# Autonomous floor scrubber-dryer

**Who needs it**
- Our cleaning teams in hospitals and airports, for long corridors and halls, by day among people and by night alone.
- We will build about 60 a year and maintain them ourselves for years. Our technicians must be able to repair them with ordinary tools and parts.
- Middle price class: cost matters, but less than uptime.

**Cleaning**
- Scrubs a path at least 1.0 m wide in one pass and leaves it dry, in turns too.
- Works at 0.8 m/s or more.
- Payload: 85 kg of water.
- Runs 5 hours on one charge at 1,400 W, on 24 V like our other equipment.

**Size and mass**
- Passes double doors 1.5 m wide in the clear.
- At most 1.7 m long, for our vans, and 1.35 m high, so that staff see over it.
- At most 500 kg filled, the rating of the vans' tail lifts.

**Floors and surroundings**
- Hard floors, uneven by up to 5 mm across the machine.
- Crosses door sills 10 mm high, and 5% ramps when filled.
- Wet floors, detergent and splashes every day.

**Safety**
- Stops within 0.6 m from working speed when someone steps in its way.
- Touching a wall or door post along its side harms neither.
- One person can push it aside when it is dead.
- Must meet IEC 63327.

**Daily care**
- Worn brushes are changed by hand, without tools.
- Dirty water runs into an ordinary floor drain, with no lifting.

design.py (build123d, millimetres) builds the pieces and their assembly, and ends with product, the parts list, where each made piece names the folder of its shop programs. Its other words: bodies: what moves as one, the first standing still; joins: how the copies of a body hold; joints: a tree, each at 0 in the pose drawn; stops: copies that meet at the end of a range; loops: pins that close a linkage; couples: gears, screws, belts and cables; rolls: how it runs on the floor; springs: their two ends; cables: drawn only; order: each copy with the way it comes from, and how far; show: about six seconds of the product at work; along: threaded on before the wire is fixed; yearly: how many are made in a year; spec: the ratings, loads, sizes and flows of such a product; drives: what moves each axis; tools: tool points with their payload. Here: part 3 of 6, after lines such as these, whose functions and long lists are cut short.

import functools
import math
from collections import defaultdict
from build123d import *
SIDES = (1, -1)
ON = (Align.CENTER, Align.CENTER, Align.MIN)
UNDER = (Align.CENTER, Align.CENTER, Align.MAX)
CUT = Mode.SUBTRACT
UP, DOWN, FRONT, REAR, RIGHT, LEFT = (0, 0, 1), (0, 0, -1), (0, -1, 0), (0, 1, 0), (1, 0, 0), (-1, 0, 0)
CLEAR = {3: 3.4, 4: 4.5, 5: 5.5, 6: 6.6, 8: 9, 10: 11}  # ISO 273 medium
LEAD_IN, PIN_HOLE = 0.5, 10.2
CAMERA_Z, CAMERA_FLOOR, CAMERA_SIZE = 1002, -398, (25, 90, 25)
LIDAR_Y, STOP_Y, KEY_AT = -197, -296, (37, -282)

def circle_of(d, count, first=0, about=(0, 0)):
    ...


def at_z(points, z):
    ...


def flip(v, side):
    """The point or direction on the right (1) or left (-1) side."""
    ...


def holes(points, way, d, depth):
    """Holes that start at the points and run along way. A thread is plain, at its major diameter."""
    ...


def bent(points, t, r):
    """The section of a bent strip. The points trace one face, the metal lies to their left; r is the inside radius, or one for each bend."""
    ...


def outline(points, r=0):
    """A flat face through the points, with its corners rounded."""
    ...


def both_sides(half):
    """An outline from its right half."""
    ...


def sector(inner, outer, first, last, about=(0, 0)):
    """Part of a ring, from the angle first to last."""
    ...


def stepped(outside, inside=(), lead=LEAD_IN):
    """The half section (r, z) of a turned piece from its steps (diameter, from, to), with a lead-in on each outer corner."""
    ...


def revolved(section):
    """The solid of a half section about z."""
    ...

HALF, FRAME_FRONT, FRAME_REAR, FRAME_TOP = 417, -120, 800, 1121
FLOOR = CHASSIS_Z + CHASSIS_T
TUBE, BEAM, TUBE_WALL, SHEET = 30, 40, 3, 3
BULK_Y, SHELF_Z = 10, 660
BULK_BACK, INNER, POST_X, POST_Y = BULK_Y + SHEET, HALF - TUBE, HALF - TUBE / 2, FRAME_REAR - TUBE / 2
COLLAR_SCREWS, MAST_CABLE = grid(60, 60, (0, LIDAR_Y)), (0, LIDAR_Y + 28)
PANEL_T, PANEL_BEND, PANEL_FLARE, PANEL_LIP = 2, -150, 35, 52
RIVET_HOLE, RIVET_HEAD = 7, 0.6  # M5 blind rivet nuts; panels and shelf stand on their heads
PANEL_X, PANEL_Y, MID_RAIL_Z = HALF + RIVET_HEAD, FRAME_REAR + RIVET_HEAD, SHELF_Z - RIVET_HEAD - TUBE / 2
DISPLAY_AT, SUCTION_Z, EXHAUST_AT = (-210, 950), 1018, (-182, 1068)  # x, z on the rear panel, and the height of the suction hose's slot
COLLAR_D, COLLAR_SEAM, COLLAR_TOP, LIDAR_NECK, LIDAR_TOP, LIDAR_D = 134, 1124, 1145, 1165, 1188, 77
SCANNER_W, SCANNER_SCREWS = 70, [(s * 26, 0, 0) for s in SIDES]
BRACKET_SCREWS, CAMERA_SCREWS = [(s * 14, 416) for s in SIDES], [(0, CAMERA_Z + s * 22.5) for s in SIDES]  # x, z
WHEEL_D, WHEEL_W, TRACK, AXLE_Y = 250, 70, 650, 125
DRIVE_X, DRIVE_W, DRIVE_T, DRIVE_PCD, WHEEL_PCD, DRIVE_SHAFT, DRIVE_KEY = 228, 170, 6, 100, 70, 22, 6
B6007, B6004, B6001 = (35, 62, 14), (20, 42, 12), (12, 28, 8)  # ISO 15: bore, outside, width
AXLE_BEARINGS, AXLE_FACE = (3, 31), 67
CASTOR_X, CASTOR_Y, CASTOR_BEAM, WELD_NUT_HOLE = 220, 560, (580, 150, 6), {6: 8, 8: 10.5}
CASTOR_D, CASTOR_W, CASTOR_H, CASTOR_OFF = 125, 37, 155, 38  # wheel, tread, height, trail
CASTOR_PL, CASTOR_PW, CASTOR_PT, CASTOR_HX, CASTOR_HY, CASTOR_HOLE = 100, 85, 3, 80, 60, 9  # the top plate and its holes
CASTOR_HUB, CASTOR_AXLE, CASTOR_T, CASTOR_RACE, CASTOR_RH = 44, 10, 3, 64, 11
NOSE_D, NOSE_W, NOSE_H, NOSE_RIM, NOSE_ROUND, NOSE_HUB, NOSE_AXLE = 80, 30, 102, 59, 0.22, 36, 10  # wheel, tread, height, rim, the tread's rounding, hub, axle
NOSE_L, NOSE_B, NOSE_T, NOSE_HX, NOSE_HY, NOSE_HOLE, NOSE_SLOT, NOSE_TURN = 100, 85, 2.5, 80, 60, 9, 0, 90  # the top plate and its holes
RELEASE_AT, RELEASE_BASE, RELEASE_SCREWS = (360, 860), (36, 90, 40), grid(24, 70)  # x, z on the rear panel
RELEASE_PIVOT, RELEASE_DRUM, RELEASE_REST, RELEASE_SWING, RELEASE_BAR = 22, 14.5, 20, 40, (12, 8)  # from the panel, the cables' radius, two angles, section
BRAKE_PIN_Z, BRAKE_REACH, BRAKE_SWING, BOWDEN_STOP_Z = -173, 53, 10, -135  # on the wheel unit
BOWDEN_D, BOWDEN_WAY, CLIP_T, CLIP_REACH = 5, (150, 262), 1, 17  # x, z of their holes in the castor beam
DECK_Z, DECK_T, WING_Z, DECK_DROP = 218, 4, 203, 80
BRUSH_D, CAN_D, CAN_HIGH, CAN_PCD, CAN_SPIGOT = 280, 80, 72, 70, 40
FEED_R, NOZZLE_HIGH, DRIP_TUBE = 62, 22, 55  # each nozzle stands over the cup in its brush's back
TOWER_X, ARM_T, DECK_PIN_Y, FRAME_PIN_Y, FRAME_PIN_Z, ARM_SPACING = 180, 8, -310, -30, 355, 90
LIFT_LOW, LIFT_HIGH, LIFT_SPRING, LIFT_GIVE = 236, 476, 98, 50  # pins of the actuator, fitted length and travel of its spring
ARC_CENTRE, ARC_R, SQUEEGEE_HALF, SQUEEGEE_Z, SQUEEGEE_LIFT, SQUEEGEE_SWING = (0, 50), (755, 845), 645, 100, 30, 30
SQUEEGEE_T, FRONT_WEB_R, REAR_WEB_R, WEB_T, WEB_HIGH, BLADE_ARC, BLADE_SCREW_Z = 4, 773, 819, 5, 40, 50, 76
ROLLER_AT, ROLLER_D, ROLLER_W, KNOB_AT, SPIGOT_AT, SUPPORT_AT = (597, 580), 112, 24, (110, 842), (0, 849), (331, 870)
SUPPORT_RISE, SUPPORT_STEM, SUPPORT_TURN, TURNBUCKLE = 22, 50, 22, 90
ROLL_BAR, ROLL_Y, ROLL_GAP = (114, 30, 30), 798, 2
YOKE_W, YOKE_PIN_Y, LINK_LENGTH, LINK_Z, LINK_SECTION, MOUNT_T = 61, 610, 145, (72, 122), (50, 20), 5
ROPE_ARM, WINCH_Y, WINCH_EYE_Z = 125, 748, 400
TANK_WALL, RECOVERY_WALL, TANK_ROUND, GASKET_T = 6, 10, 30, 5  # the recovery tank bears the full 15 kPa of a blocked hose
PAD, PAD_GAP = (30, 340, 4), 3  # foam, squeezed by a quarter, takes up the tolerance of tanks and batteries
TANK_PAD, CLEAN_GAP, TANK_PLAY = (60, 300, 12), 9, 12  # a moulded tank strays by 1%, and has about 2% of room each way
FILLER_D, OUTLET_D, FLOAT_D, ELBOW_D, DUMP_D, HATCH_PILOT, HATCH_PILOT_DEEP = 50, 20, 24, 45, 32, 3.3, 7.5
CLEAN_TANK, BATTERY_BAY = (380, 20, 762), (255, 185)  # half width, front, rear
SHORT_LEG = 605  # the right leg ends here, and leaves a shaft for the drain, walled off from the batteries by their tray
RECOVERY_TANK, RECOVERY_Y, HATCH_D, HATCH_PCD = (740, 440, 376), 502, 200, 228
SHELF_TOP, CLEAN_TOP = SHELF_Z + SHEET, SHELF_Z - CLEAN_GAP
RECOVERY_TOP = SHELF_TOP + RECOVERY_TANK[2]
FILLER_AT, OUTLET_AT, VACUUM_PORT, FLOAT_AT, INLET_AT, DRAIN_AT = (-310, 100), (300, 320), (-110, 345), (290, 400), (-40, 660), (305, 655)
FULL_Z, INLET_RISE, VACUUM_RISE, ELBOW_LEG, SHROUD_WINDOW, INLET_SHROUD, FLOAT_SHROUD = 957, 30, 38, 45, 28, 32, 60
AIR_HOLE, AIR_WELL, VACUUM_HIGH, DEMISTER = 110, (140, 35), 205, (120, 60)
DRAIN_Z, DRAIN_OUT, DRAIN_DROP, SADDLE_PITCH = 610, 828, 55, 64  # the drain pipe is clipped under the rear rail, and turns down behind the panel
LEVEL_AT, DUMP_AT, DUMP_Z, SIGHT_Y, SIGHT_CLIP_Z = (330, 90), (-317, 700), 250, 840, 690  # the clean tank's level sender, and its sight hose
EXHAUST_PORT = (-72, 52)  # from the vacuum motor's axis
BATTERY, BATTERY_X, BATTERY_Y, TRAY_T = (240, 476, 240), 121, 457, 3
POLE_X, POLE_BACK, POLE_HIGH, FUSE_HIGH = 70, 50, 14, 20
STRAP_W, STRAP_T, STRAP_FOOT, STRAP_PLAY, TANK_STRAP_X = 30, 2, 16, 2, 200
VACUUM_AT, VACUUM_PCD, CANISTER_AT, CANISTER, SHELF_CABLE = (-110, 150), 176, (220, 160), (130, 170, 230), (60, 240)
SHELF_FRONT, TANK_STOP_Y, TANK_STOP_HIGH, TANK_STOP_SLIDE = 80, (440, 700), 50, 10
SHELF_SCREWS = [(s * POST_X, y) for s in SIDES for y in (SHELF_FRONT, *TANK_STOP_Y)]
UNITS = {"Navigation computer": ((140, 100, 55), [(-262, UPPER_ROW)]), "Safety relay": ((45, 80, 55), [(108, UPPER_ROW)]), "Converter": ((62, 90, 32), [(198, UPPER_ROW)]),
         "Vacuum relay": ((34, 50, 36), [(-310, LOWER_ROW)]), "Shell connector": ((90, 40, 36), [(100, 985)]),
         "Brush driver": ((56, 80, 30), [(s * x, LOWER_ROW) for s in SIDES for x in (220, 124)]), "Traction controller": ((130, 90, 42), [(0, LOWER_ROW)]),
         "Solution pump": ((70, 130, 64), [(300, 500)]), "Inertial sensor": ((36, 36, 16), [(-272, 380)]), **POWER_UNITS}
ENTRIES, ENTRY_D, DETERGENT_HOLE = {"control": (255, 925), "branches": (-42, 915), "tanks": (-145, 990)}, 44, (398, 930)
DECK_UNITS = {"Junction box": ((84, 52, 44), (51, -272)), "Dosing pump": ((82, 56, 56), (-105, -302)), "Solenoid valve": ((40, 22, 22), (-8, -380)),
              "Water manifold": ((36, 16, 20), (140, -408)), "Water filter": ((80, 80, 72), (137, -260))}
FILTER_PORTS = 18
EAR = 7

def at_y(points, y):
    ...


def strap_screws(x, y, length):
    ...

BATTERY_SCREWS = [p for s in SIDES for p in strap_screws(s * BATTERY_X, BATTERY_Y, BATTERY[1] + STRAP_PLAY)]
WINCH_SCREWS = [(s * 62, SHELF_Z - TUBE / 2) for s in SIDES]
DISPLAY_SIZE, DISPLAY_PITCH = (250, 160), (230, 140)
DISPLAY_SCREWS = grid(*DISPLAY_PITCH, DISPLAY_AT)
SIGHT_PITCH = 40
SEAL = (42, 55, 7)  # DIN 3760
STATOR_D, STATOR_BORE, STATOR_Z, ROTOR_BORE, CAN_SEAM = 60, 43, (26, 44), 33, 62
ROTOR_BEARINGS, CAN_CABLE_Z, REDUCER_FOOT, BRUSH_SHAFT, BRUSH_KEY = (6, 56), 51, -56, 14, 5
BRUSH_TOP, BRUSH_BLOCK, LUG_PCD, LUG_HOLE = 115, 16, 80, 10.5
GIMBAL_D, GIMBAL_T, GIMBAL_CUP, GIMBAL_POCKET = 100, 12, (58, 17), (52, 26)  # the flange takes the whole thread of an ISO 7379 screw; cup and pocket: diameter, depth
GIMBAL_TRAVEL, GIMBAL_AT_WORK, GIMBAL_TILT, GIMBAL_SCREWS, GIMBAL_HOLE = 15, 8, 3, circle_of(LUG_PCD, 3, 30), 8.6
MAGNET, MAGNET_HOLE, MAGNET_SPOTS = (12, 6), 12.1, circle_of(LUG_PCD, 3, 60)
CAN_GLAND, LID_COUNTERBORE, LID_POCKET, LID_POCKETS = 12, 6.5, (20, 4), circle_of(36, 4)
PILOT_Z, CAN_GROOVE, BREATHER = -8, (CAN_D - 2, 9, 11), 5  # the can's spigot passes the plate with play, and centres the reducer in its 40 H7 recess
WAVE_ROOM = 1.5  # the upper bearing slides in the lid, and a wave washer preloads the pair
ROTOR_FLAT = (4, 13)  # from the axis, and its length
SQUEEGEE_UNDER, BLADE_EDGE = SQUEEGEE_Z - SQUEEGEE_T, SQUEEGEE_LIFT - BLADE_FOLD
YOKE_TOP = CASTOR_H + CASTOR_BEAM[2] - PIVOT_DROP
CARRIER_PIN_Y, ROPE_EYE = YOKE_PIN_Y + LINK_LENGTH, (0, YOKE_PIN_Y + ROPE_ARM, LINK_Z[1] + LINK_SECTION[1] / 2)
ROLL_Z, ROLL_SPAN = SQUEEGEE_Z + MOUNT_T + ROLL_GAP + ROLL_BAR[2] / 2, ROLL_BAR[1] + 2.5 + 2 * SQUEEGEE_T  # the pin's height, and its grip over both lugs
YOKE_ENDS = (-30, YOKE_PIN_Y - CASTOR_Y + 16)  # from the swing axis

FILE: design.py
def make_yoke_cheek():
    (front, rear), low, top = YOKE_ENDS, LINK_Z[0] - 14, YOKE_TOP - SQUEEGEE_T
    with BuildPart() as cheek:
        with BuildSketch(Plane.YZ):
            add(outline([(front, top - 26), (rear - 32, low), (rear, low), (rear, top), (front, top)], 2))
        extrude(amount=SQUEEGEE_T / 2, both=True)
        holes([(-SQUEEGEE_T / 2, YOKE_PIN_Y - CASTOR_Y, z) for z in LINK_Z], RIGHT, 10, SQUEEGEE_T)  # H7
    return cheek.part


def make_squeegee_link():
    with BuildPart() as link:
        Box(LINK_SECTION[0], LINK_LENGTH + 26, LINK_SECTION[1])
        holes([(-LINK_SECTION[0] / 2, s * LINK_LENGTH / 2, 0) for s in SIDES], RIGHT, 12, LINK_SECTION[0])  # H7, for the bushes
        holes([(0, ROPE_ARM - LINK_LENGTH / 2, LINK_SECTION[1] / 2)], DOWN, 6, LINK_SECTION[1])  # for the rope's eye
    return link.part


MOUNT_FRONT = 773


def make_carrier_cheek():
    top, low, bar = LINK_Z[1] + 15, SQUEEGEE_Z + MOUNT_T + 4, ROLL_Y - ROLL_BAR[1] / 2
    with BuildPart() as cheek:
        with BuildSketch(Plane.YZ):
            add(outline([(CARRIER_PIN_Y - 16, LINK_Z[0] - 14), (CARRIER_PIN_Y + 16, LINK_Z[0] - 14), (CARRIER_PIN_Y + 16, low), (bar, low), (bar, top), (CARRIER_PIN_Y - 16, top)], 2))
        extrude(amount=SQUEEGEE_T / 2, both=True)
        holes([(-SQUEEGEE_T / 2, CARRIER_PIN_Y, z) for z in LINK_Z], RIGHT, 10, SQUEEGEE_T)  # H7
    return cheek.part


def make_roll_bar():
    """Joins both cheeks. The carrier plate rocks under it, until it meets one of its ends."""
    with BuildPart() as bar:
        Box(*ROLL_BAR)
        holes([(0, -ROLL_BAR[1] / 2, 0)], REAR, 12, ROLL_BAR[1])  # H7, for the bushes
    return bar.part


def make_roll_lug():
    """About the roll pin; it stands on the carrier plate."""
    foot = SQUEEGEE_Z + MOUNT_T - ROLL_Z
    with BuildPart() as lug:
        with BuildSketch(Plane.XZ):
            add(outline(both_sides([(20, foot), (20, 0), (10, 14)]), 2))
        extrude(amount=SQUEEGEE_T / 2, both=True)
        holes([(0, -SQUEEGEE_T / 2, 0)], REAR, 10, SQUEEGEE_T)  # H7
    return lug.part


def make_carrier_plate():
    """The knobs sit in open slots, so that the tool breaks away if it catches on something."""
    x, y = KNOB_AT
    with BuildPart() as plate:
        with BuildSketch(Plane.XY.offset(SQUEEGEE_Z)):
            add(outline(both_sides([(50, MOUNT_FRONT), (x + 28, y - 28), (x + 28, y + 24), (40, y + 24), (26, SPIGOT_AT[1] - 26)]), 6))
            with Locations(*[(s * x, y + 20) for s in SIDES]):
                SlotCenterToCenter(40, CLEAR[8], rotation=90, mode=CUT)
        extrude(amount=MOUNT_T)
    return plate.part


# ---------------------------------------------------------------- tanks, shelf and straps
RIB_R, RIB_DEEP = 40, 7


def ribs(points, wall):
    """Upright flutes, which keep a flat wall from bulging."""
    holes(at_z(points, 0), UP, 2 * (RIB_R + wall), FRAME_TOP)


def clean_tank_body(wall):
    half, front, rear = CLEAN_TANK
    with BuildPart() as tank:
        with BuildSketch(Plane.XY.offset(FLOOR + wall)):
            leg = lambda end: [(half - wall, front + wall), (half - wall, end - wall), (BATTERY_BAY[0] + wall, end - wall), (BATTERY_BAY[0] + wall, BATTERY_BAY[1] - wall)]
            add(outline(leg(SHORT_LEG) + [flip(p, -1) for p in reversed(leg(rear))]))
        extrude(amount=CLEAN_TOP - FLOOR - 2 * wall)
        corners = [e for e in tank.edges().filter_by(Axis.Z) if abs(e.center().Y - BATTERY_BAY[1] + wall) < 1]
        fillet(corners, 15 + wall)
        fillet([e for e in tank.edges().filter_by(Axis.Z) if abs(e.center().Y - BATTERY_BAY[1]) > 40], TANK_ROUND + 10 - wall)
        fillet(tank.edges().group_by(Axis.Z)[0] + tank.edges().group_by(Axis.Z)[-1], TANK_ROUND - 10 - wall)
        (x, y), (wide, deep) = VACUUM_AT, AIR_WELL
        with BuildPart(mode=CUT) as well:  # open to the battery bay
            with Locations((x, y - wide / 2 - wall, CLEAN_TOP - deep - wall)):
                Box(wide + 2 * wall, 1.5 * wide, 2 * deep, align=(Align.CENTER, Align.MIN, Align.MIN))
            fillet(well.edges().filter_by(Axis.Z).group_by(Axis.Y)[0], 40 + wall)
            fillet(well.edges().group_by(Axis.Z)[0], 10 + wall)
        fillet(tank.edges(Select.NEW), 14 - wall)
        ribs([(s * (half + RIB_R - RIB_DEEP), y) for s in SIDES for y in (200, 390, 580) if s < 0 or y < 500] + [(x, front - RIB_R + RIB_DEEP) for x in (-190, 0, 190)], wall)
        ribs([(s * (BATTERY_BAY[0] - RIB_R + RIB_DEEP), y) for s in SIDES for y in (330, 470, 610) if s < 0 or y < 500] + [(along, BATTERY_BAY[1] + RIB_R - RIB_DEEP) for along in (20, 140)], wall)
    return tank.part


def make_clean_tank():
    with BuildPart() as tank:
        add(clean_tank_body(0))
        add(clean_tank_body(TANK_WALL), mode=CUT)
        holes([(*FILLER_AT, CLEAN_TOP)], DOWN, FILLER_D, TANK_WALL)
        holes([(*LEVEL_AT, CLEAN_TOP)], DOWN, FLOAT_D, TANK_WALL)
        holes([(*DUMP_AT, FLOOR)], UP, DUMP_D, TANK_WALL)
        holes(at_y([OUTLET_AT], CLEAN_TANK[1]), REAR, OUTLET_D, TANK_WALL)
    return tank.part


def recovery_tank_body(wall):
    with BuildPart() as tank:
        with Locations((0, RECOVERY_Y, SHELF_TOP + wall)):
            Box(*(size - 2 * wall for size in RECOVERY_TANK), align=ON)
        fillet(tank.edges(), TANK_ROUND - wall)
        out = [size / 2 + RIB_R - RIB_DEEP for size in RECOVERY_TANK]
        ribs([(s * out[0], RECOVERY_Y + y) for s in SIDES for y in (-70, 70)] + [(s * 100, RECOVERY_Y + t * out[1]) for s in SIDES for t in SIDES], wall)
    return tank.part


HATCH_SCREWS = circle_of(HATCH_PCD, 6, 0, (0, RECOVERY_Y))


def make_recovery_tank():
    with BuildPart() as tank:
        add(recovery_tank_body(0))
        add(recovery_tank_body(RECOVERY_WALL), mode=CUT)
        for points, d in (([(0, RECOVERY_Y)], HATCH_D), ([VACUUM_PORT], FILLER_D), ([INLET_AT], ELBOW_D), ([FLOAT_AT], FLOAT_D)):
            holes(at_z(points, RECOVERY_TOP), DOWN, d, RECOVERY_WALL)
        holes(at_z(HATCH_SCREWS, RECOVERY_TOP), DOWN, HATCH_PILOT, HATCH_PILOT_DEEP)  # blind, so that they do not leak
        with Locations(*at_z(HATCH_SCREWS, RECOVERY_TOP - HATCH_PILOT_DEEP)):  # the drill's point takes the screw's tip
            Cone(0, HATCH_PILOT / 2, 0.3 * HATCH_PILOT, align=UNDER, mode=CUT)
        holes(at_z([DRAIN_AT], SHELF_TOP), UP, ELBOW_D, RECOVERY_WALL)
    return tank.part


TANK_SCREWS = [p for s in SIDES for p in strap_screws(s * TANK_STRAP_X, RECOVERY_Y, RECOVERY_TANK[1] + TANK_PLAY)]
CANISTER_SCREWS = [(CANISTER_AT[0] + s * (CANISTER[0] / 2 + STRAP_FOOT), CANISTER_AT[1] + 30) for s in SIDES]
VACUUM_SCREWS = circle_of(VACUUM_PCD, 3, 90, VACUUM_AT)
SHELF_STUDS = TANK_SCREWS + CANISTER_SCREWS + VACUUM_SCREWS

def make_tank_shelf():
    front, rear = BULK_BACK + 3, FRAME_REAR - TUBE - 3
    with BuildPart() as shelf:
        with BuildSketch(Plane.YZ):
            add(bent([(front, SHELF_Z + 35), (front, SHELF_Z), (rear, SHELF_Z), (rear, SHELF_Z + 35)], SHEET, 4))
        extrude(amount=HALF - 2, both=True)
        for points, d in ((SHELF_SCREWS, CLEAR[5]), ([FILLER_AT, DRAIN_AT], 80), ([SHELF_CABLE], ENTRY_D), ([LEVEL_AT], 52), ([VACUUM_AT], AIR_HOLE), (SHELF_STUDS, 6)):
            holes(at_z(points, SHELF_Z), UP, d, SHEET)
    return shelf.part


def make_strap(length, high, corner, hole=CLEAR[6]):
    """Goes over a tank or battery, along y, and is screwed down at both feet."""
    with BuildPart() as strap:
        with BuildSketch(Plane.YZ):
            add(bent(both_sides([(-length / 2 - STRAP_FOOT - 10, 0), (-length / 2, 0), (-length / 2, high)]), STRAP_T, (STRAP_T, corner, corner, STRAP_T)))
        extrude(amount=STRAP_W / 2, both=True)
        holes(strap_screws(0, 0, length), UP, hole, STRAP_T)
    return strap.part


def make_foam_pad(size=PAD):
    with BuildPart() as pad:
        Box(*size, align=ON)
    return pad.part


def make_tank_stop():
    """An angle that is slid against the side of the recovery tank, at x = 0, and clamped by two screws of the shelf."""
    screw, pitch = POST_X - RECOVERY_TANK[0] / 2, TANK_STOP_Y[1] - TANK_STOP_Y[0]
    with BuildPart() as stop:
        with BuildSketch(Plane.XZ):
            add(bent([(0, TANK_STOP_HIGH), (0, 0), (screw + 12, 0)], SHEET, 4))
        extrude(amount=pitch / 2 + 15, both=True)
        with BuildSketch():
            with Locations(*[(screw, s * pitch / 2) for s in SIDES]):
                SlotCenterToCenter(TANK_STOP_SLIDE, CLEAR[5])
        extrude(amount=SHEET, mode=CUT)
    return stop.part


def make_battery_tray():
    """The batteries slide in from the rear. Its walls prop the shelf, with the full recovery tank on it."""
    half = BATTERY_X + BATTERY[0] / 2 + STRAP_PLAY + TRAY_T
    with BuildPart() as tray:
        with BuildSketch(Plane.XZ):
            add(bent(both_sides([(-half, SHELF_Z - FLOOR), (-half, 0)]), TRAY_T, 4))
        extrude(amount=BATTERY[1] / 2 + 27, both=True)
        fillet(tray.edges().filter_by(Axis.X).group_by(Axis.Z)[-1], 8)
        holes([(x, y - BATTERY_Y) for x, y in BATTERY_SCREWS], UP, CLEAR[6], TRAY_T)
    return tray.part


def make_vacuum_gasket():
    with BuildPart() as gasket:
        with BuildSketch():
            Circle(VACUUM_PCD / 2 + 12)
            Circle(VACUUM_PCD / 2 - 22, mode=CUT)
        extrude(amount=GASKET_T)
        holes(circle_of(VACUUM_PCD, 3, 90), UP, CLEAR[6], GASKET_T)
    return gasket.part


# ---------------------------------------------------------------- standard parts
SCREW_HEADS = {"Socket": {3: (5.5, 3, 2.5), 4: (7, 4, 3), 5: (8.5, 5, 4), 6: (10, 6, 5), 8: (13, 8, 6)},  # across, high, key
               "Button": {3: (5.7, 1.65, 2), 4: (7.6, 2.2, 2.5), 5: (9.5, 2.75, 3), 6: (10.5, 3.3, 4), 8: (14, 4.4, 5)}, "Tapping": {2.9: (5.5, 2.4, 2), 4.2: (8, 3.5, 3)}}
SCREW_HEADS |= {"Locking": SCREW_HEADS["Socket"], "Locking button": SCREW_HEADS["Button"]}  # with a nylon patch on the thread, where a joint turns or shakes
SCREW_STANDARDS = {"Socket": "ISO4762 M", "Locking": "stainless socket screw with locking patch, ISO 4762 and DIN 267-28, M", "Button": "ISO7380 M",
                   "Locking button": "stainless button screw with locking patch, ISO 7380 and DIN 267-28, M", "Tapping": "TAPPING "}


def hexagon(across, low, high, mode=Mode.ADD):
    add(Solid.extrude(Pos(0, 0, low) * outline(circle_of(across / math.cos(math.pi / 6), 6)), (0, 0, high - low)), mode=mode)


def round_part(outside, inside=(), lead=LEAD_IN):
    return revolved(stepped(outside, inside, lead))


def make_screw(kind, d, length):
    across, high, key = SCREW_HEADS[kind][d]
    capped = kind in ("Socket", "Locking")
    crown = across / 2 - 0.1 * d if capped else across / 3
    tip = 0.8 * d if kind == "Tapping" else 0.1 * d
    with BuildPart() as screw:
        add(revolved([(0, -length), (max(d / 2 - tip, 0.1 * d), -length), (d / 2, tip - length), (d / 2, 0), (across / 2, 0),
                      (across / 2, high * (0.9 if capped else 0.3)), (crown, high), (0, high)]))
        hexagon(key, high * 0.45, high, CUT)
    return screw.part


def make_shoulder_screw(d, length, thread, thread_length):  # ISO 7379
    with BuildPart() as screw:
        add(round_part([(thread, -length - thread_length, -length), (d - 0.04, -length, 0), (1.5 * d + 1, 0, 0.75 * d)], lead=0.2))
        hexagon(d / 2, 0.35 * d, d, CUT)
    return screw.part


def make_nut(d, across, high):
    with BuildPart() as nut:
        hexagon(across, 0, high)
        holes([(0, 0, 0)], UP, d, high)
    return nut.part


NUTS = {5: (8, 4.7, 6.2), 6: (10, 5.2, 7), 8: (13, 6.8, 9.2)}  # ISO 4032 and 10511: across, high, high with the nylon ring


def make_lock_nut(d):
    across, high, top = NUTS[d]
    with BuildPart() as nut:
        hexagon(across, 0, high)
        Cone(0.47 * across, 0.4 * across, top, align=ON)
        holes([(0, 0, 0)], UP, d, top)
    return nut.part


def make_rivet_nut():
    return round_part([(RIVET_HOLE, -11.9, 0), (7.9, 0, RIVET_HEAD)], [(5, -11.9, -6.4), (5.6, -6.4, RIVET_HEAD)], 0.2)


def make_magnet():
    return round_part([(MAGNET[0], 0, MAGNET[1])], lead=0.2)


def make_gland():
    with BuildPart() as gland:
        add(revolved([(0, -8), (CAN_GLAND / 2, -8), (CAN_GLAND / 2, 5.5), (8.35, 5.5), (8.35, 16), (6, 22), (0, 22)]))
        hexagon(15, 0, 3.5)
        holes([(0, 0, -8)], UP, 7, 30)
    return gland.part


def make_washer(bore, across, high):
    return round_part([(across, 0, high)], [(bore, 0, high)], 0)


def make_wave_washer():
    """Drawn 0.3 higher than its room; it presses the bearing's outer ring with 45 N."""
    t, half, rise = 0.3, B6001[1] / 2, WAVE_ROOM
    wave = lambda z: [(half * k / 4, z + rise * (1 - math.cos(math.pi * k / 2)) / 2) for k in range(-4, 5)]
    with BuildPart() as washer:
        with BuildSketch(Plane.XZ):
            with BuildLine():
                low, high = (Spline(wave(z), tangents=[RIGHT, RIGHT]) for z in (0, t))
                for end in (0, 1):
                    Line(low @ end, high @ end)
            make_face()
        extrude(amount=half, both=True)
        add(make_washer(22, B6001[1] - 0.5, 3 * rise).moved(Pos(0, 0, -rise)), mode=Mode.INTERSECT)
    return washer.part


def make_breather():
    with BuildPart() as vent:
        add(round_part([(BREATHER, -6, 0), (6, 0, 9)], lead=1))
        hexagon(8, 0, 3)
    return vent.part


def make_clip(groove, across, high, gap):
    with BuildPart() as clip:
        add(make_washer(groove, across, high))
        with Locations((across / 2, 0, 0)):
            Box(across, gap, high, align=ON, mode=CUT)
    return clip.part


def make_headed_pin(grip):  # ISO 2341, h9, with a groove for a DIN 6799 clip
    return round_part([(9.97, -grip - 4, -grip - 1.05), (8, -grip - 1.05, -grip), (9.97, -grip, 0), (15, 0, 3)], lead=0.2)


def make_rod_end():
    """ISO 12240-4, M10, with its stud along x. Its ball and two spacers are drawn as part of it"""
    half = LINK_SECTION[0] / 2 + 1
    with BuildPart() as end:
        add(round_part([(14, -half, -5.25), (28, -5.25, 5.25), (14, 5.25, half)], [(10, -half, half)]))
        add(Solid.make_cylinder(5, 36, Plane((12, 0, 0), z_dir=RIGHT)))
    return end.part


def make_bush(bore, length):
    """The flange stands on z = 0, the sleeve points down. It is sold oversize for its hole, and drawn as pressed in"""
    return round_part([(bore + 2, -length, 0), (bore + 8, 0, 1)], [(bore + 0.05, -length, 1)], 0.2)


def make_standoff(d, across, length, stud):
    with BuildPart() as standoff:
        hexagon(across, 0, length)
        Cylinder(d / 2, stud, align=UNDER)
        holes([(0, 0, length)], DOWN, d, min(2.5 * d, length - 3))
    return standoff.part


def make_stud():
    return round_part([(6, 0, 20)], lead=0.3)


def ring_split(bearing):
    return bearing[0] + 0.32 * (bearing[1] - bearing[0])


def make_inner_ring(bearing):
    split, wide = ring_split(bearing), bearing[2]
    return round_part([(split, 0, wide / 2 - 1.05), (split - 2, wide / 2 - 1.05, wide / 2 + 1.05), (split, wide / 2 + 1.05, wide)], [(bearing[0], 0, wide)], 0.4)


def make_outer_ring(bearing):
    split, wide = ring_split(bearing) + 0.1, bearing[2]
    return round_part([(bearing[1], 0, wide)], [(split, 0, wide / 2 - 1), (split - 2, wide / 2 - 1, wide / 2 + 1), (split, wide / 2 + 1, wide)], 0.4)


def make_shaft_seal():
    return revolved([(SEAL[0] / 2 + 1, 0), (SEAL[0] / 2, 1.5), (SEAL[0] / 2 + 2, 5), (SEAL[0] / 2 + 2, SEAL[2]), (SEAL[1] / 2 - 0.5, SEAL[2]), (SEAL[1] / 2, SEAL[2] - 0.5), (SEAL[1] / 2, 0)])


def make_rope_eye():
    with BuildPart() as eye:
        add(round_part([(6, -10, 0), (17, 0, 5)], lead=0.3))
        with Locations((0, 0, 16)):
            Torus(10.5, 3, rotation=(90, 0, 0))
    return eye.part


def make_star_knob():  # DIN 6336
    with BuildPart() as knob:
        add(round_part([(8, -16, 0), (14, 0, 13), (40, 13, 26)], lead=1))
        holes(at_z(circle_of(48, 7), 13), UP, 14, 13)
    return knob.part


# ---------------------------------------------------------------- bought drives
def make_wheel_gearbox():
    with BuildPart() as gearbox:
        add(round_part([(84, -68, -14), (120, -14, -DRIVE_T), (B6007[1] - 0.1, -DRIVE_T, AXLE_BEARINGS[0])],
                       [(0, -68, -40.2), (60.4, -40.2, -19.8), (DRIVE_SHAFT + 0.1, -19.8, -4), (54, -4, AXLE_BEARINGS[0])]))
        holes(at_z(circle_of(DRIVE_PCD, 4, 45), -DRIVE_T), DOWN, CLEAR[8], 8)
    return gearbox.part


def make_wheel_motor():
    with BuildPart() as motor:
        add(round_part([(80, -158, -68)], lead=2))
        with Locations((0, 42, -120)):  # plug
            Box(26, 14, 30)
        with Locations((0, 3 - BRAKE_REACH, BOWDEN_STOP_Z)):  # holds the sheath of the Bowden cable
            Box(12, 24, 4)
        holes([(0, -BRAKE_REACH, BOWDEN_STOP_Z - 2)], UP, BOWDEN_D + 0.2, 4)
    return motor.part


def make_wheel_brake():
    with BuildPart() as brake:
        add(round_part([(76, -182, -165), (70, -165, -158)], lead=1))
        for s in SIDES:
            holes([(s * 38, 0, BRAKE_PIN_Z)], flip(LEFT, s), 5.1, 6)
    return brake.part


def make_brake_arm():
    """The hand release: a stirrup on two pins, which the brake's own springs return."""
    with BuildPart() as arm:
        with BuildSketch(Plane.XY.offset(BRAKE_PIN_Z)):
            add(sector(39.5, 42.5, 174, 366))
        extrude(amount=3, both=True)
        with Locations((0, 1 - BRAKE_REACH, BRAKE_PIN_Z)):
            Box(12, 22, 3)
        add([Solid.make_cylinder(2.5, 8, Plane((s * 41, 0, BRAKE_PIN_Z), z_dir=flip(LEFT, s))) for s in SIDES])
        holes([(0, -BRAKE_REACH, BRAKE_PIN_Z - 2)], UP, BOWDEN_D + 0.2, 4)
    return arm.part


def make_release_base():
    """On the rear panel, with y up. The ends of its slot stop the lever."""
    (wide, thick), (_, long, _) = RELEASE_BAR, RELEASE_BASE
    ends = (RELEASE_REST, RELEASE_REST + RELEASE_SWING)
    with BuildPart() as base:
        Box(*RELEASE_BASE, align=ON)
        fillet(base.edges().filter_by(Axis.Z), 6)
        with BuildSketch(Plane.YZ):
            add(sector(1, long, *ends, (0, RELEASE_PIVOT)))
            with Locations(*[Pos(0, RELEASE_PIVOT) * Rot(0, 0, angle) for angle in ends]):
                Rectangle(long, thick, align=(Align.MIN, Align.CENTER))
            with Locations((0, RELEASE_PIVOT)):
                Circle(RELEASE_DRUM + BOWDEN_D / 2 + 0.5)
                Circle(3, mode=CUT)  # the lever's pin
            with Locations((0, RELEASE_PIVOT - RELEASE_DRUM)):  # the cables' way
                Rectangle(long, BOWDEN_D + 0.4, align=(Align.MAX, Align.CENTER))
        extrude(amount=wide / 2 + 0.2, both=True, mode=CUT)
        holes(RELEASE_SCREWS, UP, 4, 8)
    return base.part


def make_release_lever():
    wide, thick = RELEASE_BAR
    along = Pos(0, 0, RELEASE_PIVOT) * Rot(RELEASE_REST - 90, 0, 0)
    with BuildPart() as lever:
        with Locations(along):
            Cylinder(RELEASE_DRUM - BOWDEN_D / 2, wide, rotation=(0, 90, 0))
            Box(wide, thick, 70, align=ON)
            add(round_part([(20, 65, 115)], lead=3))  # grip
        holes([(-wide / 2, 0, RELEASE_PIVOT)], RIGHT, 6.1, wide)
    return lever.part


def make_cable_clip():
    """Holds both Bowden cables, under a screw of the rear panel."""
    with BuildPart() as clip:
        with BuildSketch(Plane.XZ):
            with Locations((-6, 0)):
                Rectangle(CLIP_REACH + 6, CLIP_T, align=Align.MIN)
            with Locations((CLIP_REACH, CLIP_T + BOWDEN_D / 2)):
                SlotCenterToCenter(BOWDEN_D, BOWDEN_D + 2 * CLIP_T)
                SlotCenterToCenter(BOWDEN_D, BOWDEN_D, mode=CUT)
        extrude(amount=6, both=True)
        holes([(0, 0, 0)], UP, CLEAR[5], CLIP_T)
    return clip.part


def make_wheel_encoder():
    return round_part([(50, -196, -182)], lead=2)


def make_wheel_shaft():
    with BuildPart() as shaft:
        add(round_part([(60, -40, -20), (DRIVE_SHAFT - 0.03, -20, 42)]))
        with Locations((DRIVE_SHAFT / 2 - 0.5, 0, 22)):
            Box(DRIVE_KEY, DRIVE_KEY - 0.03, 32)
    return shaft.part


WHEEL_IN = (TRACK - WHEEL_W) / 2 - DRIVE_X


def make_wheel_rim():
    with BuildPart() as rim:
        add(round_part([(180, WHEEL_IN, WHEEL_IN + WHEEL_W)], [(168, WHEEL_IN, AXLE_FACE), (50.2, AXLE_FACE, AXLE_FACE + 8), (168, AXLE_FACE + 8, WHEEL_IN + WHEEL_W)]))
        holes(at_z(circle_of(WHEEL_PCD, 4, 45), AXLE_FACE), UP, CLEAR[8], 8)
        holes(at_z(circle_of(128, 6), AXLE_FACE), UP, 26, 8)
    return rim.part


def make_tyre():
    with BuildPart() as tyre:
        add(round_part([(WHEEL_D, WHEEL_IN, WHEEL_IN + WHEEL_W)], [(180, WHEEL_IN, WHEEL_IN + WHEEL_W)], 0))
        fillet([e for e in tyre.edges().filter_by(GeomType.CIRCLE) if e.radius > 100], 12)
        for k in (1, 2, 3):
            add(round_part([(WHEEL_D + 2, -2, 2)], [(WHEEL_D - 8, -2, 2)], 0).moved(Pos(0, 0, WHEEL_IN + k * WHEEL_W / 4)), mode=CUT)
    return tyre.part


def make_castor_plate():
    with BuildPart() as plate:
        with Locations((0, 0, -CASTOR_PT / 2)):
            Box(CASTOR_PL, CASTOR_PW, CASTOR_PT)
        fillet(plate.edges().filter_by(Axis.Z), 2.5 * CASTOR_PT)
        with GridLocations(CASTOR_HX, CASTOR_HY, 2, 2):
            Hole(CASTOR_HOLE / 2)
        with Locations((0, 0, -CASTOR_PT)):  # upper ball race
            Cone(0.36 * CASTOR_RACE, 0.46 * CASTOR_RACE, 0.45 * CASTOR_RH, rotation=(180, 0, 0), align=(Align.CENTER, Align.CENTER, Align.MIN))
        floor = CASTOR_PT + CASTOR_RH + CASTOR_T
        with Locations((0, 0, -floor / 2 - 0.2)):  # king pin, riveted under the fork
            Cylinder(CASTOR_AXLE / 2 + 1, floor + 0.4 - CASTOR_PT)
        with Locations((0, 0, -floor - 0.2)):
            Cone(0.8 * CASTOR_AXLE + 1, 0.6 * CASTOR_AXLE, 0.3 * CASTOR_AXLE, rotation=(180, 0, 0), align=(Align.CENTER, Align.CENTER, Align.MIN))
        Cylinder(0.8 * CASTOR_AXLE, CASTOR_PT, mode=Mode.SUBTRACT)  # the pin's head lies sunk in the plate
    return plate.part


def make_castor_fork():
    top, axle = -CASTOR_PT - CASTOR_RH, CASTOR_D / 2 - CASTOR_H
    with BuildPart() as fork:
        with BuildSketch(Plane.YZ):  # bent sheet: a crown and two legs
            with Locations((0, top - CASTOR_H)):
                RectangleRounded(CASTOR_HUB + 2 * CASTOR_T, 2 * CASTOR_H, 2.5 * CASTOR_T)
                RectangleRounded(CASTOR_HUB, 2 * CASTOR_H - 2 * CASTOR_T, 1.5 * CASTOR_T, mode=Mode.SUBTRACT)
        extrude(amount=2 * CASTOR_D, both=True)
        with BuildSketch(Plane.XZ):  # outline from the side
            with Locations((-CASTOR_OFF, axle)):
                Circle(1.3 * CASTOR_AXLE)
            with Locations((0, top - CASTOR_RH / 2)):
                Rectangle(CASTOR_RACE, CASTOR_RH)
            make_hull()
        extrude(amount=CASTOR_D, both=True, mode=Mode.INTERSECT)
        with Locations((0, 0, top)):  # lower ball race
            Cone(CASTOR_RACE / 2, 0.46 * CASTOR_RACE, 0.5 * CASTOR_RH, align=(Align.CENTER, Align.CENTER, Align.MIN))
        with Locations((0, 0, top)):
            Cylinder(CASTOR_AXLE / 2 + 1.1, 3 * CASTOR_RH, mode=Mode.SUBTRACT)
        with Locations(Location((-CASTOR_OFF, 0, axle), (90, 0, 0))):
            Cylinder(CASTOR_AXLE / 2, CASTOR_HUB + 2 * CASTOR_T + 1.6 * CASTOR_AXLE)
        for side in (-1, 1):  # bolt head and nut
            with BuildSketch(Plane((-CASTOR_OFF, side * (CASTOR_HUB / 2 + CASTOR_T), axle), (1, 0, 0), (0, side, 0))):
                RegularPolygon(0.8 * CASTOR_AXLE, 6, major_radius=False)
            extrude(amount=0.65 * CASTOR_AXLE)
    return fork.part


def make_castor_wheel():
    with BuildPart() as wheel:
        with Locations(Location((-CASTOR_OFF, 0, CASTOR_D / 2 - CASTOR_H), (90, 0, 0))):
            Cylinder(CASTOR_D / 2, CASTOR_W)
        fillet(wheel.edges().filter_by(GeomType.CIRCLE), 0.16 * CASTOR_W)
        for side in (-1, 1):
            with Locations(Location((-CASTOR_OFF, side * CASTOR_W / 2, CASTOR_D / 2 - CASTOR_H), (90, 0, 0))):
                Cylinder(0.38 * CASTOR_D, 0.06 * CASTOR_W, mode=Mode.SUBTRACT)  # the rim lies in from the tread
                Cylinder(0.33 * CASTOR_D, 0.6 * CASTOR_W, mode=Mode.SUBTRACT)
        with Locations(Location((-CASTOR_OFF, 0, CASTOR_D / 2 - CASTOR_H), (90, 0, 0))):
            Cylinder(0.9 * CASTOR_AXLE + 2, CASTOR_HUB - 0.4)
            Cylinder(CASTOR_AXLE / 2 + 0.1, 2 * CASTOR_HUB, mode=Mode.SUBTRACT)
    return wheel.part


def make_nose_bracket():
    z = NOSE_D / 2 - NOSE_H
    with BuildPart() as bracket:
        with Locations((0, 0, -NOSE_T / 2)):
            Box(NOSE_L, NOSE_B, NOSE_T)
        fillet(bracket.edges().filter_by(Axis.Z), NOSE_L * 0.08)
        with BuildSketch():
            for s, t in [(-1, -1), (-1, 1), (1, -1), (1, 1)]:
                with Locations((s * NOSE_HX / 2, t * NOSE_HY / 2)):
                    RectangleRounded(NOSE_HOLE + NOSE_SLOT, NOSE_HOLE, NOSE_HOLE * 0.499, rotation=s * t * NOSE_TURN)
        extrude(amount=-NOSE_T, mode=Mode.SUBTRACT)
        for s in (-1, 1):  # the legs taper from the plate to the axle
            with BuildSketch(Plane.XZ.offset(s * (NOSE_HUB + NOSE_T) / 2)):
                with Locations((0, -NOSE_T / 2)):
                    Rectangle(NOSE_L * 0.56, NOSE_T)
                with Locations((0, z)):
                    Circle(NOSE_AXLE * 1.3)
                make_hull()
            extrude(amount=NOSE_T / 2, both=True)
            with BuildSketch(Plane.XZ.offset(s * (NOSE_HUB / 2 + NOSE_T + NOSE_AXLE * 0.3))):  # bolt head and nut
                with Locations((0, z)):
                    RegularPolygon(NOSE_AXLE * 0.8, 6, major_radius=False)
            extrude(amount=NOSE_AXLE * 0.3, both=True)
        with Locations(Location((0, 0, z), (90, 0, 0))):
            Cylinder(NOSE_AXLE / 2, NOSE_HUB + 2 * NOSE_T)
    return bracket.part


def make_nose_wheel():
    with BuildPart() as wheel:
        with Locations(Location((0, 0, NOSE_D / 2 - NOSE_H), (90, 0, 0))):
            Cylinder(NOSE_D / 2, NOSE_W)
            fillet(wheel.edges().filter_by(GeomType.CIRCLE), NOSE_W * NOSE_ROUND)
            Cylinder(NOSE_RIM / 2, NOSE_W, mode=Mode.SUBTRACT)
            Cylinder(NOSE_RIM / 2, NOSE_W * 0.4)  # the wheel's web, set in from the tread
            Cylinder(NOSE_AXLE * 1.15, NOSE_HUB - 0.4)
            Cylinder(NOSE_AXLE / 2 + 0.1, NOSE_HUB, mode=Mode.SUBTRACT)
    return wheel.part


SUPPORT = (50, 18, SQUEEGEE_UNDER - SQUEEGEE_LIFT, 22)  # wheel, tread, height, trail


def make_support_top():
    return round_part([(14, -15, -13.1), (8, -13.1, -4), (SUPPORT[0] / 2 + 2, -4, 0), (8, 0, SUPPORT_STEM)], lead=0)


def make_support_fork():
    d, tread, high, trail = SUPPORT
    with BuildPart() as fork:
        with BuildSketch(Plane.YZ):
            with Locations((trail, d / 2 - high)):
                Circle(d / 10 + 2)
            with Locations((0, -11)):
                Rectangle(d / 2, 4)
            make_hull()
        extrude(amount=tread / 2 + 5.5, both=True)
        with Locations((0, 0, -13)):
            Box(tread + 6, 2 * d, 2 * d, align=UNDER, mode=CUT)
        add(round_part([(d / 2 + 2, -13, -4.1)], lead=1))
        holes([(0, 0, 0)], DOWN, 8.1, 14)
        with Locations((0, trail, d / 2 - high)):
            Cylinder(4, tread + 14, rotation=(0, 90, 0))
    return fork.part


def make_support_wheel():
    d, tread = SUPPORT[:2]
    return round_part([(14, -tread / 2 - 2.8, -tread / 2), (d, -tread / 2, tread / 2), (14, tread / 2, tread / 2 + 2.8)], [(8.1, -tread / 2 - 2.8, tread / 2 + 2.8)], tread / 8)


def make_stator():
    with BuildPart() as stator:
        add(round_part([(STATOR_D, *STATOR_Z)], [(STATOR_BORE, *STATOR_Z)], 0.4))
        with Locations((0, 0, STATOR_Z[0])):
            with PolarLocations(STATOR_BORE / 2, 12):
                Box(3, 1.5, STATOR_Z[1] - STATOR_Z[0], align=ON, mode=CUT)
    return stator.part


def make_windings(end):
    return round_part([(STATOR_D - 5, *end)], [(STATOR_BORE + 4, *end)], 1.2)


def make_rotor():
    span = (STATOR_Z[0] - 2, STATOR_Z[1] + 2)
    return round_part([(STATOR_BORE - 1.2, *span)], [(ROTOR_BORE, *span)], 0.4)


def make_reducer_housing():
    with BuildPart() as housing:
        add(round_part([(58, REDUCER_FOOT + 2, -10), (CAN_D, -10, -DECK_T)],
                       [(20.1, REDUCER_FOOT + 2, -40), (48, -40, -12), (20.1, -12, PILOT_Z - 0.5), (CAN_SPIGOT + 0.01, PILOT_Z - 0.5, -DECK_T)]))
        holes(at_z(circle_of(CAN_PCD, 4, 45), -DECK_T), DOWN, CLEAR[5], 6)
    return housing.part


def make_reducer_input():
    with BuildPart() as sun:
        add(round_part([(26, -26.8, -12.1), (20, -12.1, -3.5)]))
        with BuildSketch(Plane.XY.offset(-3.5)):
            Circle(5.02)
            with Locations((ROTOR_FLAT[0] + 5.02, 0)):
                Rectangle(10, 20, mode=CUT)
        extrude(amount=-14, mode=CUT)
    return sun.part


def make_reducer_output():
    end = REDUCER_FOOT - 24
    with BuildPart() as carrier:
        add(round_part([(BRUSH_SHAFT - 0.03, end, REDUCER_FOOT), (20, REDUCER_FOOT, -39.9), (46, -39.9, -27)]))
        with Locations((BRUSH_SHAFT / 2 - 0.5, 0, REDUCER_FOOT - 12)):
            Box(BRUSH_KEY, BRUSH_KEY - 0.03, 18)
        holes([(0, 0, end)], UP, 6, 18)
    return carrier.part


def make_brush():
    """Its back lies at z = 0. Water drips into a cup with an inward lip, and is flung through six holes to the floor inside the bristles."""
    floor, (inner, outer, deep) = DECK_DROP - GIMBAL_AT_WORK - BRUSH_TOP, (FEED_R - 9, FEED_R + 17, 12)
    with BuildPart() as brush:
        add(round_part([(BRUSH_D - 10, -BRUSH_BLOCK, 0)], [(GIMBAL_CUP[0] + 2, -BRUSH_BLOCK, -2), (GIMBAL_D, -2, 0)], 0.5))
        add(revolved([(inner, 0), (inner, -deep), (outer, -deep), (outer, -4), (outer - 7, 0)]), mode=CUT)
        holes(at_z(circle_of(2 * outer - 10, 6), -deep), DOWN, 9, BRUSH_BLOCK - deep)
        for k in range(3):  # rows of bristles
            r = BRUSH_D / 2 - 20 * k
            add(revolved([(r - 18, -BRUSH_BLOCK), (r - 7, -BRUSH_BLOCK), (r, floor), (r - 15, floor)]))
    return brush.part


def make_brush_plate():
    """The steel plate in the brush's back: the gimbal's magnets hold it, and its three lugs take the torque."""
    with BuildPart() as plate:
        add(make_washer(GIMBAL_CUP[0] + 0.3, GIMBAL_D, 2).moved(Pos(0, 0, -2)))
        with Locations(*circle_of(LUG_PCD, 3)):
            add(round_part([(10, 0, 7)], lead=0))
        chamfer(plate.edges().group_by(Axis.Z)[-1], 1.5)
    return plate.part


FORK_W = 24


def make_actuator_housing():
    """Hangs from its upper pin, which runs along x."""
    with BuildPart() as housing:
        add(round_part([(38, -200, -60), (FORK_W + 6, -60, 13)], [(20.1, -200, -62), (0, -62, 13)], 1))
        with Locations((0, -22, -42)):
            Box(50, 100, 40)
        with Locations((0, -47, -62)):  # motor
            Cylinder(24, 95, align=UNDER)
        fork_end(0, 1)
    return housing.part


def fork_end(z, way):
    """Flats, slot and pin hole at one end of the deck's actuator."""
    for x, wide in ((0, ARM_T + 0.4), (FORK_W / 2 + 5, 10), (-FORK_W / 2 - 5, 10)):
        add(Solid.make_box(wide, 40, 40, Plane((x - wide / 2, -20, z + 3 * way - 20))), mode=CUT)
    holes([(-FORK_W, 0, z)], RIGHT, PIN_HOLE, 2 * FORK_W)


def make_actuator_rod():
    eye = LIFT_LOW - LIFT_HIGH
    with BuildPart() as rod:
        add(round_part([(FORK_W + 6, eye - 13, eye + 28), (20, eye + 28, -70)], lead=1))
        fork_end(eye, -1)
    return rod.part


WINCH_Z = SHELF_Z - TUBE / 2


def make_winch_housing():
    back = FRAME_REAR - TUBE - WINCH_Y
    with BuildPart() as housing:
        add(round_part([(32, -190, -30)], [(18.1, -190, -40), (0, -40, -30)], 1))
        with Locations((14, -1, -9)):
            Box(72, 38, 42)
        with Locations((0, back - 4.5, 0)):
            Box(2 * WINCH_SCREWS[0][0] + 20, 9, 24)
        with Locations((34, 0, -30)):  # motor
            Cylinder(16, 70, align=UNDER)
        holes([(x, back, 0) for x, _ in WINCH_SCREWS], FRONT, 6, 9)
    return housing.part


def make_winch_rod():
    eye = WINCH_EYE_Z - WINCH_Z
    with BuildPart() as rod:
        add(round_part([(18, eye - 10, -75)], lead=1))
        holes([(-10, 0, eye)], RIGHT, 6.4, 20)
    return rod.part


def make_end_roller():
    with BuildPart() as roller:
        with BuildSketch(Plane.XZ):
            with Locations((ROLLER_D / 2 - 18, 30 - ROLLER_W / 2 - 0.2)):
                RectangleRounded(36, ROLLER_W, 11)
        revolve(axis=Axis.Z)
        add(round_part([(18, 0.2, 8), (2 * (ROLLER_D / 2 - 24), 8, 28), (18, 28, 29.8)], [(10.05, 0.2, 29.8)]))
    return roller.part


# ---------------------------------------------------------------- bought sensors, switches and electronics
def make_lidar_base():
    with BuildPart() as base:
        with BuildSketch(Plane.XY.offset(COLLAR_TOP)):
            RectangleRounded(72, 72, 6)
        extrude(amount=2)
        add(round_part([(68, COLLAR_TOP, LIDAR_NECK), (12, LIDAR_NECK, LIDAR_NECK + 8), (18, LIDAR_NECK + 8, LIDAR_NECK + 11)]))
        holes([(x, y - LIDAR_Y, COLLAR_TOP) for x, y in COLLAR_SCREWS], UP, CLEAR[4], 2)
    return base.part


def make_lidar_head():
    low = LIDAR_NECK + 0.2
    with BuildPart() as head:
        add(round_part([(LIDAR_D, low, LIDAR_TOP)], [(12.1, low, LIDAR_NECK + 7.9), (18.4, LIDAR_NECK + 7.9, LIDAR_NECK + 11.2), (0, LIDAR_NECK + 11.2, LIDAR_TOP)], 1.5))
        holes([(s * 11, -LIDAR_D / 2, (low + LIDAR_TOP) / 2) for s in SIDES], REAR, 14, 6)  # sender and receiver
    return head.part


def make_camera_body():
    wide, high, deep = CAMERA_SIZE
    with BuildPart() as camera:
        with BuildSketch():
            SlotOverall(high, wide, rotation=90)
        extrude(amount=deep)
        with BuildSketch(Plane.XY.offset(deep)):
            SlotOverall(high - 5, wide - 5, rotation=90)
        extrude(amount=-2, mode=CUT)
        holes([(0, z - CAMERA_Z, 0) for _, z in CAMERA_SCREWS], UP, 3, 4)
    return camera.part


def make_camera_glass():
    wide, high, deep = CAMERA_SIZE
    with BuildPart() as glass:
        with BuildSketch(Plane.XY.offset(deep)):
            SlotOverall(high - 5, wide - 5, rotation=90)
        extrude(amount=-2)
        for y, d in ((30, 9), (14, 11), (-18, 11), (-32, 8)):  # lenses and projector
            holes([(0, y, deep)], DOWN, d, 1)
    return glass.part


def make_low_scanner():
    with BuildPart() as scanner:
        Box(SCANNER_W - 1, 56, 26, align=ON)
        fillet(scanner.edges().filter_by(Axis.Z), 6)
        add(round_part([(52, 26, 36), (57, 36, 50)], lead=1.5))
        holes(SCANNER_SCREWS, UP, 3, 8)
    return scanner.part


def make_sonar():
    return revolved([(0, -26), (6, -26), (6, 2), (7.4, 2), (7.4, 4), (4, 4), (3, 2.5), (0, 3.5)])


def make_ranger():
    with BuildPart() as ranger:
        add(revolved([(0, -20), (11, -20), (11, 0), (21.5, 0), (21.5, 3), (19, 5.5), (15, 5.5), (14, 4), (12.5, 5.5), (6, 5.5), (5, 4), (0, 4)]))
        with Locations((0, 0, 2)):  # spanner lugs
            Box(47, 5, 3, align=ON)
        holes([(0, 0, 4)], UP, 10, 2)
    return ranger.part


def make_stop_button():
    return round_part([(21, -46, -13), (22, -13, 0), (34, 0, 28), (14, 28, 34)])


def make_stop_head():
    return revolved([(7, 28), (16, 28), (16, 37), (20, 39), (20, 45), (16, 48), (0, 48), (0, 34), (7, 34)])


def make_key_switch():
    with BuildPart() as switch:
        add(round_part([(18, -34, -12), (19, -12, 0), (26, 0, 18)], lead=1))
        with Locations((0, 0, 18)):
            Box(22, 3, 16, align=ON)
    return switch.part


def make_panel_fitting(across, high):
    """Isolator or charge socket, for a 30.5 mm hole."""
    with BuildPart() as fitting:
        add(round_part([(29, -42, -14), (30, -14, 0), (across, 0, high)], lead=1))
        with Locations((0, 0, high)):
            Box(12, across - 8, 14, align=ON)
    return fitting.part


def make_wing_switch():
    return round_part([(12, WING_Z + 2 - DECK_Z, 35), (7, 35, 42)])


def make_cased_unit(name):
    wide, high, deep = UNITS[name][0]
    with BuildPart() as unit:
        Box(wide, high, deep, align=ON)
        fillet(unit.edges().filter_by(Axis.Z), 3)
        if name in ("Navigation computer", "Traction controller", "Brush driver", "Converter"):  # cooling fins
            with Locations((0, 0, deep)):
                with GridLocations(12, 0, int(wide / 12) - 1, 1):
                    Box(7, high, 8, align=UNDER, mode=CUT)
        Box(wide + 4 * EAR, 20, 3, align=ON)
        with Locations(*[(0, s * high / 2, deep / 4) for s in SIDES]):  # keyed sockets
            Box(0.7 * wide, 10, deep / 3, align=ON)
        holes([(s * (wide / 2 + EAR), 0, 0) for s in SIDES], UP, CLEAR[4], 3)
    return unit.part


def make_deck_unit(name):
    wide, long, high = DECK_UNITS[name][0]
    with BuildPart() as unit:
        if name == "Water filter":
            add(round_part([(wide, 0, high)], lead=1))
        else:
            Box(wide, long, high, align=ON)
            fillet(unit.edges().filter_by(Axis.Z), 4)
        if name == "Water filter":  # its ports point up
            with Locations(*[(s * FILTER_PORTS, 0, high) for s in SIDES]):
                Cylinder(5.5, 12, align=ON)
        elif name == "Junction box":  # three glands
            with Locations(*[(x, -long / 2, high / 2) for x in (-26, 0, 26)]):
                Cylinder(7.5, 24, rotation=(90, 0, 0))
        else:  # hose ports
            with Locations((0, 0, high / 2)):
                Cylinder(5.5, wide + 24, rotation=(0, 90, 0))
        holes([(s * (wide / 2 - EAR), 0, 0) for s in SIDES], UP, 4, 7)
    return unit.part


def make_display():
    with BuildPart() as display:
        with BuildSketch():
            RectangleRounded(*DISPLAY_SIZE, 10)
        extrude(amount=22)
        with Locations((0, 0, 22)):
            Box(DISPLAY_SIZE[0] - 30, DISPLAY_SIZE[1] - 30, 1, align=UNDER, mode=CUT)
        holes([(x - DISPLAY_AT[0], z - DISPLAY_AT[1], 0) for x, z in DISPLAY_SCREWS], UP, 4, 8)
    return display.part


POLES = [(s * POLE_X, BATTERY[1] / 2 - POLE_BACK) for s in SIDES]  # minus, plus


def make_battery():
    with BuildPart() as battery:
        Box(*BATTERY, align=ON)
        fillet(battery.edges().filter_by(Axis.X).group_by(Axis.Z)[-1], 6)
        fillet(battery.edges().filter_by(Axis.Y).group_by(Axis.Z)[0], 4)
        with Locations(*at_z(POLES, BATTERY[2])):
            Cylinder(11, POLE_HIGH, align=ON)
        holes(at_z(POLES, BATTERY[2]), UP, 8, POLE_HIGH)
    return battery.part

def make_terminal_fuse():
    with BuildPart() as fuse:
        Box(24, 24, FUSE_HIGH, align=ON)
        fillet(fuse.edges().filter_by(Axis.Z), 3)
        Cylinder(4, 11, align=UNDER)
    return fuse.part


# ---------------------------------------------------------------- bought fittings for water, air and cables
def make_vacuum_motor():
    """The working air passes the upper end. Cooling air goes in at the foot, and out by eight windows."""
    with BuildPart() as motor:
        add(round_part([(VACUUM_PCD + 24, 0, 3), (110, 3, 90), (145, 90, 175), (50, 175, VACUUM_HIGH)], [(96, 0, 84), (0, 84, 120), (44, 120, VACUUM_HIGH)], 1))
        with Locations((*EXHAUST_PORT, 110)):
            Cylinder(19, VACUUM_HIGH - 110, align=ON)
        holes([(*EXHAUST_PORT, VACUUM_HIGH)], DOWN, 32, 80)
        holes(circle_of(VACUUM_PCD, 3, 90), UP, CLEAR[6], 3)
        for x, y in circle_of(2, 8, 22.5):
            holes([(40 * x, 40 * y, 70)], (x, y, 0), 22, 20)
    return motor.part


def make_demister():
    """Its rubber cuff sits on the vacuum motor's inlet. A mesh pad sheds the spray into a bowl round the outlet; the pad is not drawn"""
    d, high = DEMISTER
    with BuildPart() as demister:
        add(round_part([(58, -20, 0), (d, 0, high - 12), (44, high - 12, high)], [(50, -20, 0), (38, 0, 3), (d - 6, 3, high - 15), (38, high - 15, high)], 1))
        add(round_part([(42, 2, 20)], [(38, 2, 20)]))
    return demister.part


def make_tank_elbow(hole, hose, reach, leg, shroud=0, wall=RECOVERY_WALL):
    """Its rubber bush is pressed into the tank's wall, at z = 0; the hose goes on along x. A shroud has one window, toward x, and a weep hole."""
    top, foot = reach + hose / 2 - 4, -wall - 2 - shroud
    with BuildPart() as elbow:
        add(round_part([(hole, foot, 0), (hole + 12, 0, 4), (hose, 4, reach)]))
        with Locations((0, 0, reach)):
            Sphere(hose / 2 + 3)
            Cylinder(hose / 2, leg, align=ON, rotation=(0, 90, 0))
        holes([(0, 0, top)], DOWN, hose - 6, top - foot - 3 * bool(shroud))
        holes([(0, 0, reach)], RIGHT, hose - 10, leg)
        if shroud:
            with Locations((hole / 2, 0, -wall - 3)):
                Box(hole, hose - 8, SHROUD_WINDOW, align=UNDER, mode=CUT)
            holes([(0, 0, foot)], UP, 6, 3)
    return elbow.part


WASTE_THREAD, WASTE_TAIL = (41.9, 2.31), 14  # G 1 1/4


def make_drain_waste():
    """Its flange lies on the tank's floor, and its tail passes it; z = 0 under the tank."""
    return round_part([(WASTE_THREAD[0], -WASTE_TAIL, RECOVERY_WALL), (58, RECOVERY_WALL, RECOVERY_WALL + 1.5)], [(34, -WASTE_TAIL, RECOVERY_WALL + 1.5)])


def make_drain_pipe():
    """It falls from the tank's floor to the rear, and turns down to its hose. Its union nut, with a gasket, is drawn as part of it"""
    low, leg, nut = DRAIN_Z - SHELF_TOP, DRAIN_OUT - DRAIN_AT[1], WASTE_TAIL + 6
    with BuildPart() as pipe:
        hexagon(52, -nut, 0)
        Cylinder(19, -low, align=UNDER)
        with Locations((0, 0, low), (0, leg, low)):
            Sphere(22)
        with Locations((0, 0, low)):
            Cylinder(19, leg, align=ON, rotation=(-90, 0, 0))
        with Locations((0, leg, low)):
            Cylinder(19, DRAIN_DROP, align=UNDER)
        holes([(0, 0, 0)], DOWN, WASTE_THREAD[0], WASTE_TAIL + 2)
        holes([(0, 0, 0)], DOWN, 33, 14 - low)
        holes([(0, 0, low)], REAR, 31, leg)
        holes([(0, leg, low + 14)], DOWN, 33, DRAIN_DROP + 14)
    return pipe.part


SADDLE_T = 1.5
SADDLE_SEAT = SHELF_Z - TUBE - RIVET_HEAD


def make_pipe_saddle():
    """About the pipe's axis, which runs along y."""
    up, foot = SADDLE_SEAT - DRAIN_Z, SADDLE_PITCH / 2 + 8
    with BuildPart() as saddle:
        with BuildSketch(Plane.XZ):
            add(sector(19, 19 + SADDLE_T, 180, 360))
            for s in SIDES:
                add(outline([flip(p, s) for p in ((19, 0), (19 + SADDLE_T, 0), (19 + SADDLE_T, up - SADDLE_T), (foot, up - SADDLE_T), (foot, up), (19, up))][::s]))
        extrude(amount=10, both=True)
        holes([(s * SADDLE_PITCH / 2, 0, up) for s in SIDES], DOWN, CLEAR[5], SADDLE_T)
    return saddle.part


def make_sight_clip():
    """Holds the open end of the sight hose; z = 0 on the rear panel."""
    out = SIGHT_Y - PANEL_Y - PANEL_T
    with BuildPart() as clip:
        with BuildSketch(Plane.XZ):
            Rectangle(SIGHT_PITCH + 14, 10, align=(Align.CENTER, Align.MIN))
            Rectangle(14, out, align=(Align.CENTER, Align.MIN))
            with Locations((0, out)):
                Circle(16)
                Circle(12.5, mode=CUT)
                Rectangle(19, 20, align=(Align.CENTER, Align.MIN), mode=CUT)
        extrude(amount=8, both=True)
        holes([(s * SIGHT_PITCH / 2, 0, 0) for s in SIDES], UP, 4, 8)
    return clip.part


def make_cable_entry(high):
    """The split rubber insert that closes round the cables is not drawn"""
    return round_part([(ENTRY_D, -SHEET, 0), (ENTRY_D + 10, 0, high)], [(ENTRY_D - 2, -SHEET, high)])


def make_exhaust_grille():
    with BuildPart() as grille:
        add(revolved([(20.7, 0), (20.7, -9), (21.5, -9), (22.6, -PANEL_T - 0.1), (21.9, -PANEL_T - 0.1), (21.9, 0)]))  # six barbed fingers
        with PolarLocations(22, 6):
            Box(6, 8, 9, align=UNDER, mode=CUT)
        add(round_part([(38, -30, 0), (60, 0, 10)], [(32, -30, 2), (50, 2, 7), (0, 7, 10)], 1))
        with BuildSketch(Plane.XY.offset(10)):
            for y, wide in ((0, 46), (9, 42), (-9, 42), (18, 28), (-18, 28)):
                with Locations((0, y)):
                    SlotOverall(wide, 6)
        extrude(amount=-3, mode=CUT)
    return grille.part


def make_filler_neck():
    """With a funnel, and its cap on."""
    r, foot, throat, top = FILLER_D / 2, -TANK_WALL - 3, 330, 406
    return revolved([(r - 3, foot), (r - 1, foot), (r, foot + 1), (r, 0), (r + 5, 0), (r + 5, throat), (60, top - 26), (60, top - 14), (63, top - 14), (63, top - 2), (61, top),
                     (0, top), (0, top - 4), (57, top - 4), (57, top - 25), (r - 3, throat - 4)])


def make_tank_hatch():
    with BuildPart() as hatch:
        add(round_part([(HATCH_D - 2, -14, 0), (HATCH_PCD + 22, 0, 5), (HATCH_D + 6, 5, 14)], [(HATCH_D - 12, -14, 9), (0, 9, 14)], 1))
        with Locations((0, 0, 14)):  # grip of the screw lid
            Box(120, 14, 14, align=ON)
        holes(circle_of(HATCH_PCD, 6), UP, CLEAR[4], 5)
    return hatch.part


def make_float_switch():
    level = FULL_Z - RECOVERY_TOP
    return round_part([(22, level - 15, level + 15), (8, level + 15, -RECOVERY_WALL - 3), (24, -RECOVERY_WALL - 3, 0), (32, 0, 12)], lead=1)


def make_level_sender():
    """A float on a stem of reed contacts, which reaches the clean tank's floor."""
    foot = FLOOR + TANK_WALL + 8 - CLEAN_TOP
    return round_part([(22, foot, foot + 30), (10, foot + 30, -TANK_WALL - 3), (FLOAT_D, -TANK_WALL - 3, 0), (32, 0, 24)], lead=1)


def make_outlet_valve():
    with BuildPart() as valve:
        add(round_part([(20, -TANK_WALL - 3, 0), (30, 0, 85), (14, 85, 105)], [(10, -TANK_WALL - 3, 105)]))
        with Locations((0, -12, 62)):  # strainer bowl
            Cylinder(17, 40, align=ON, rotation=(90, 0, 0))
        with Locations((0, 19, 30)):  # lever
            Box(46, 10, 12)
    return valve.part
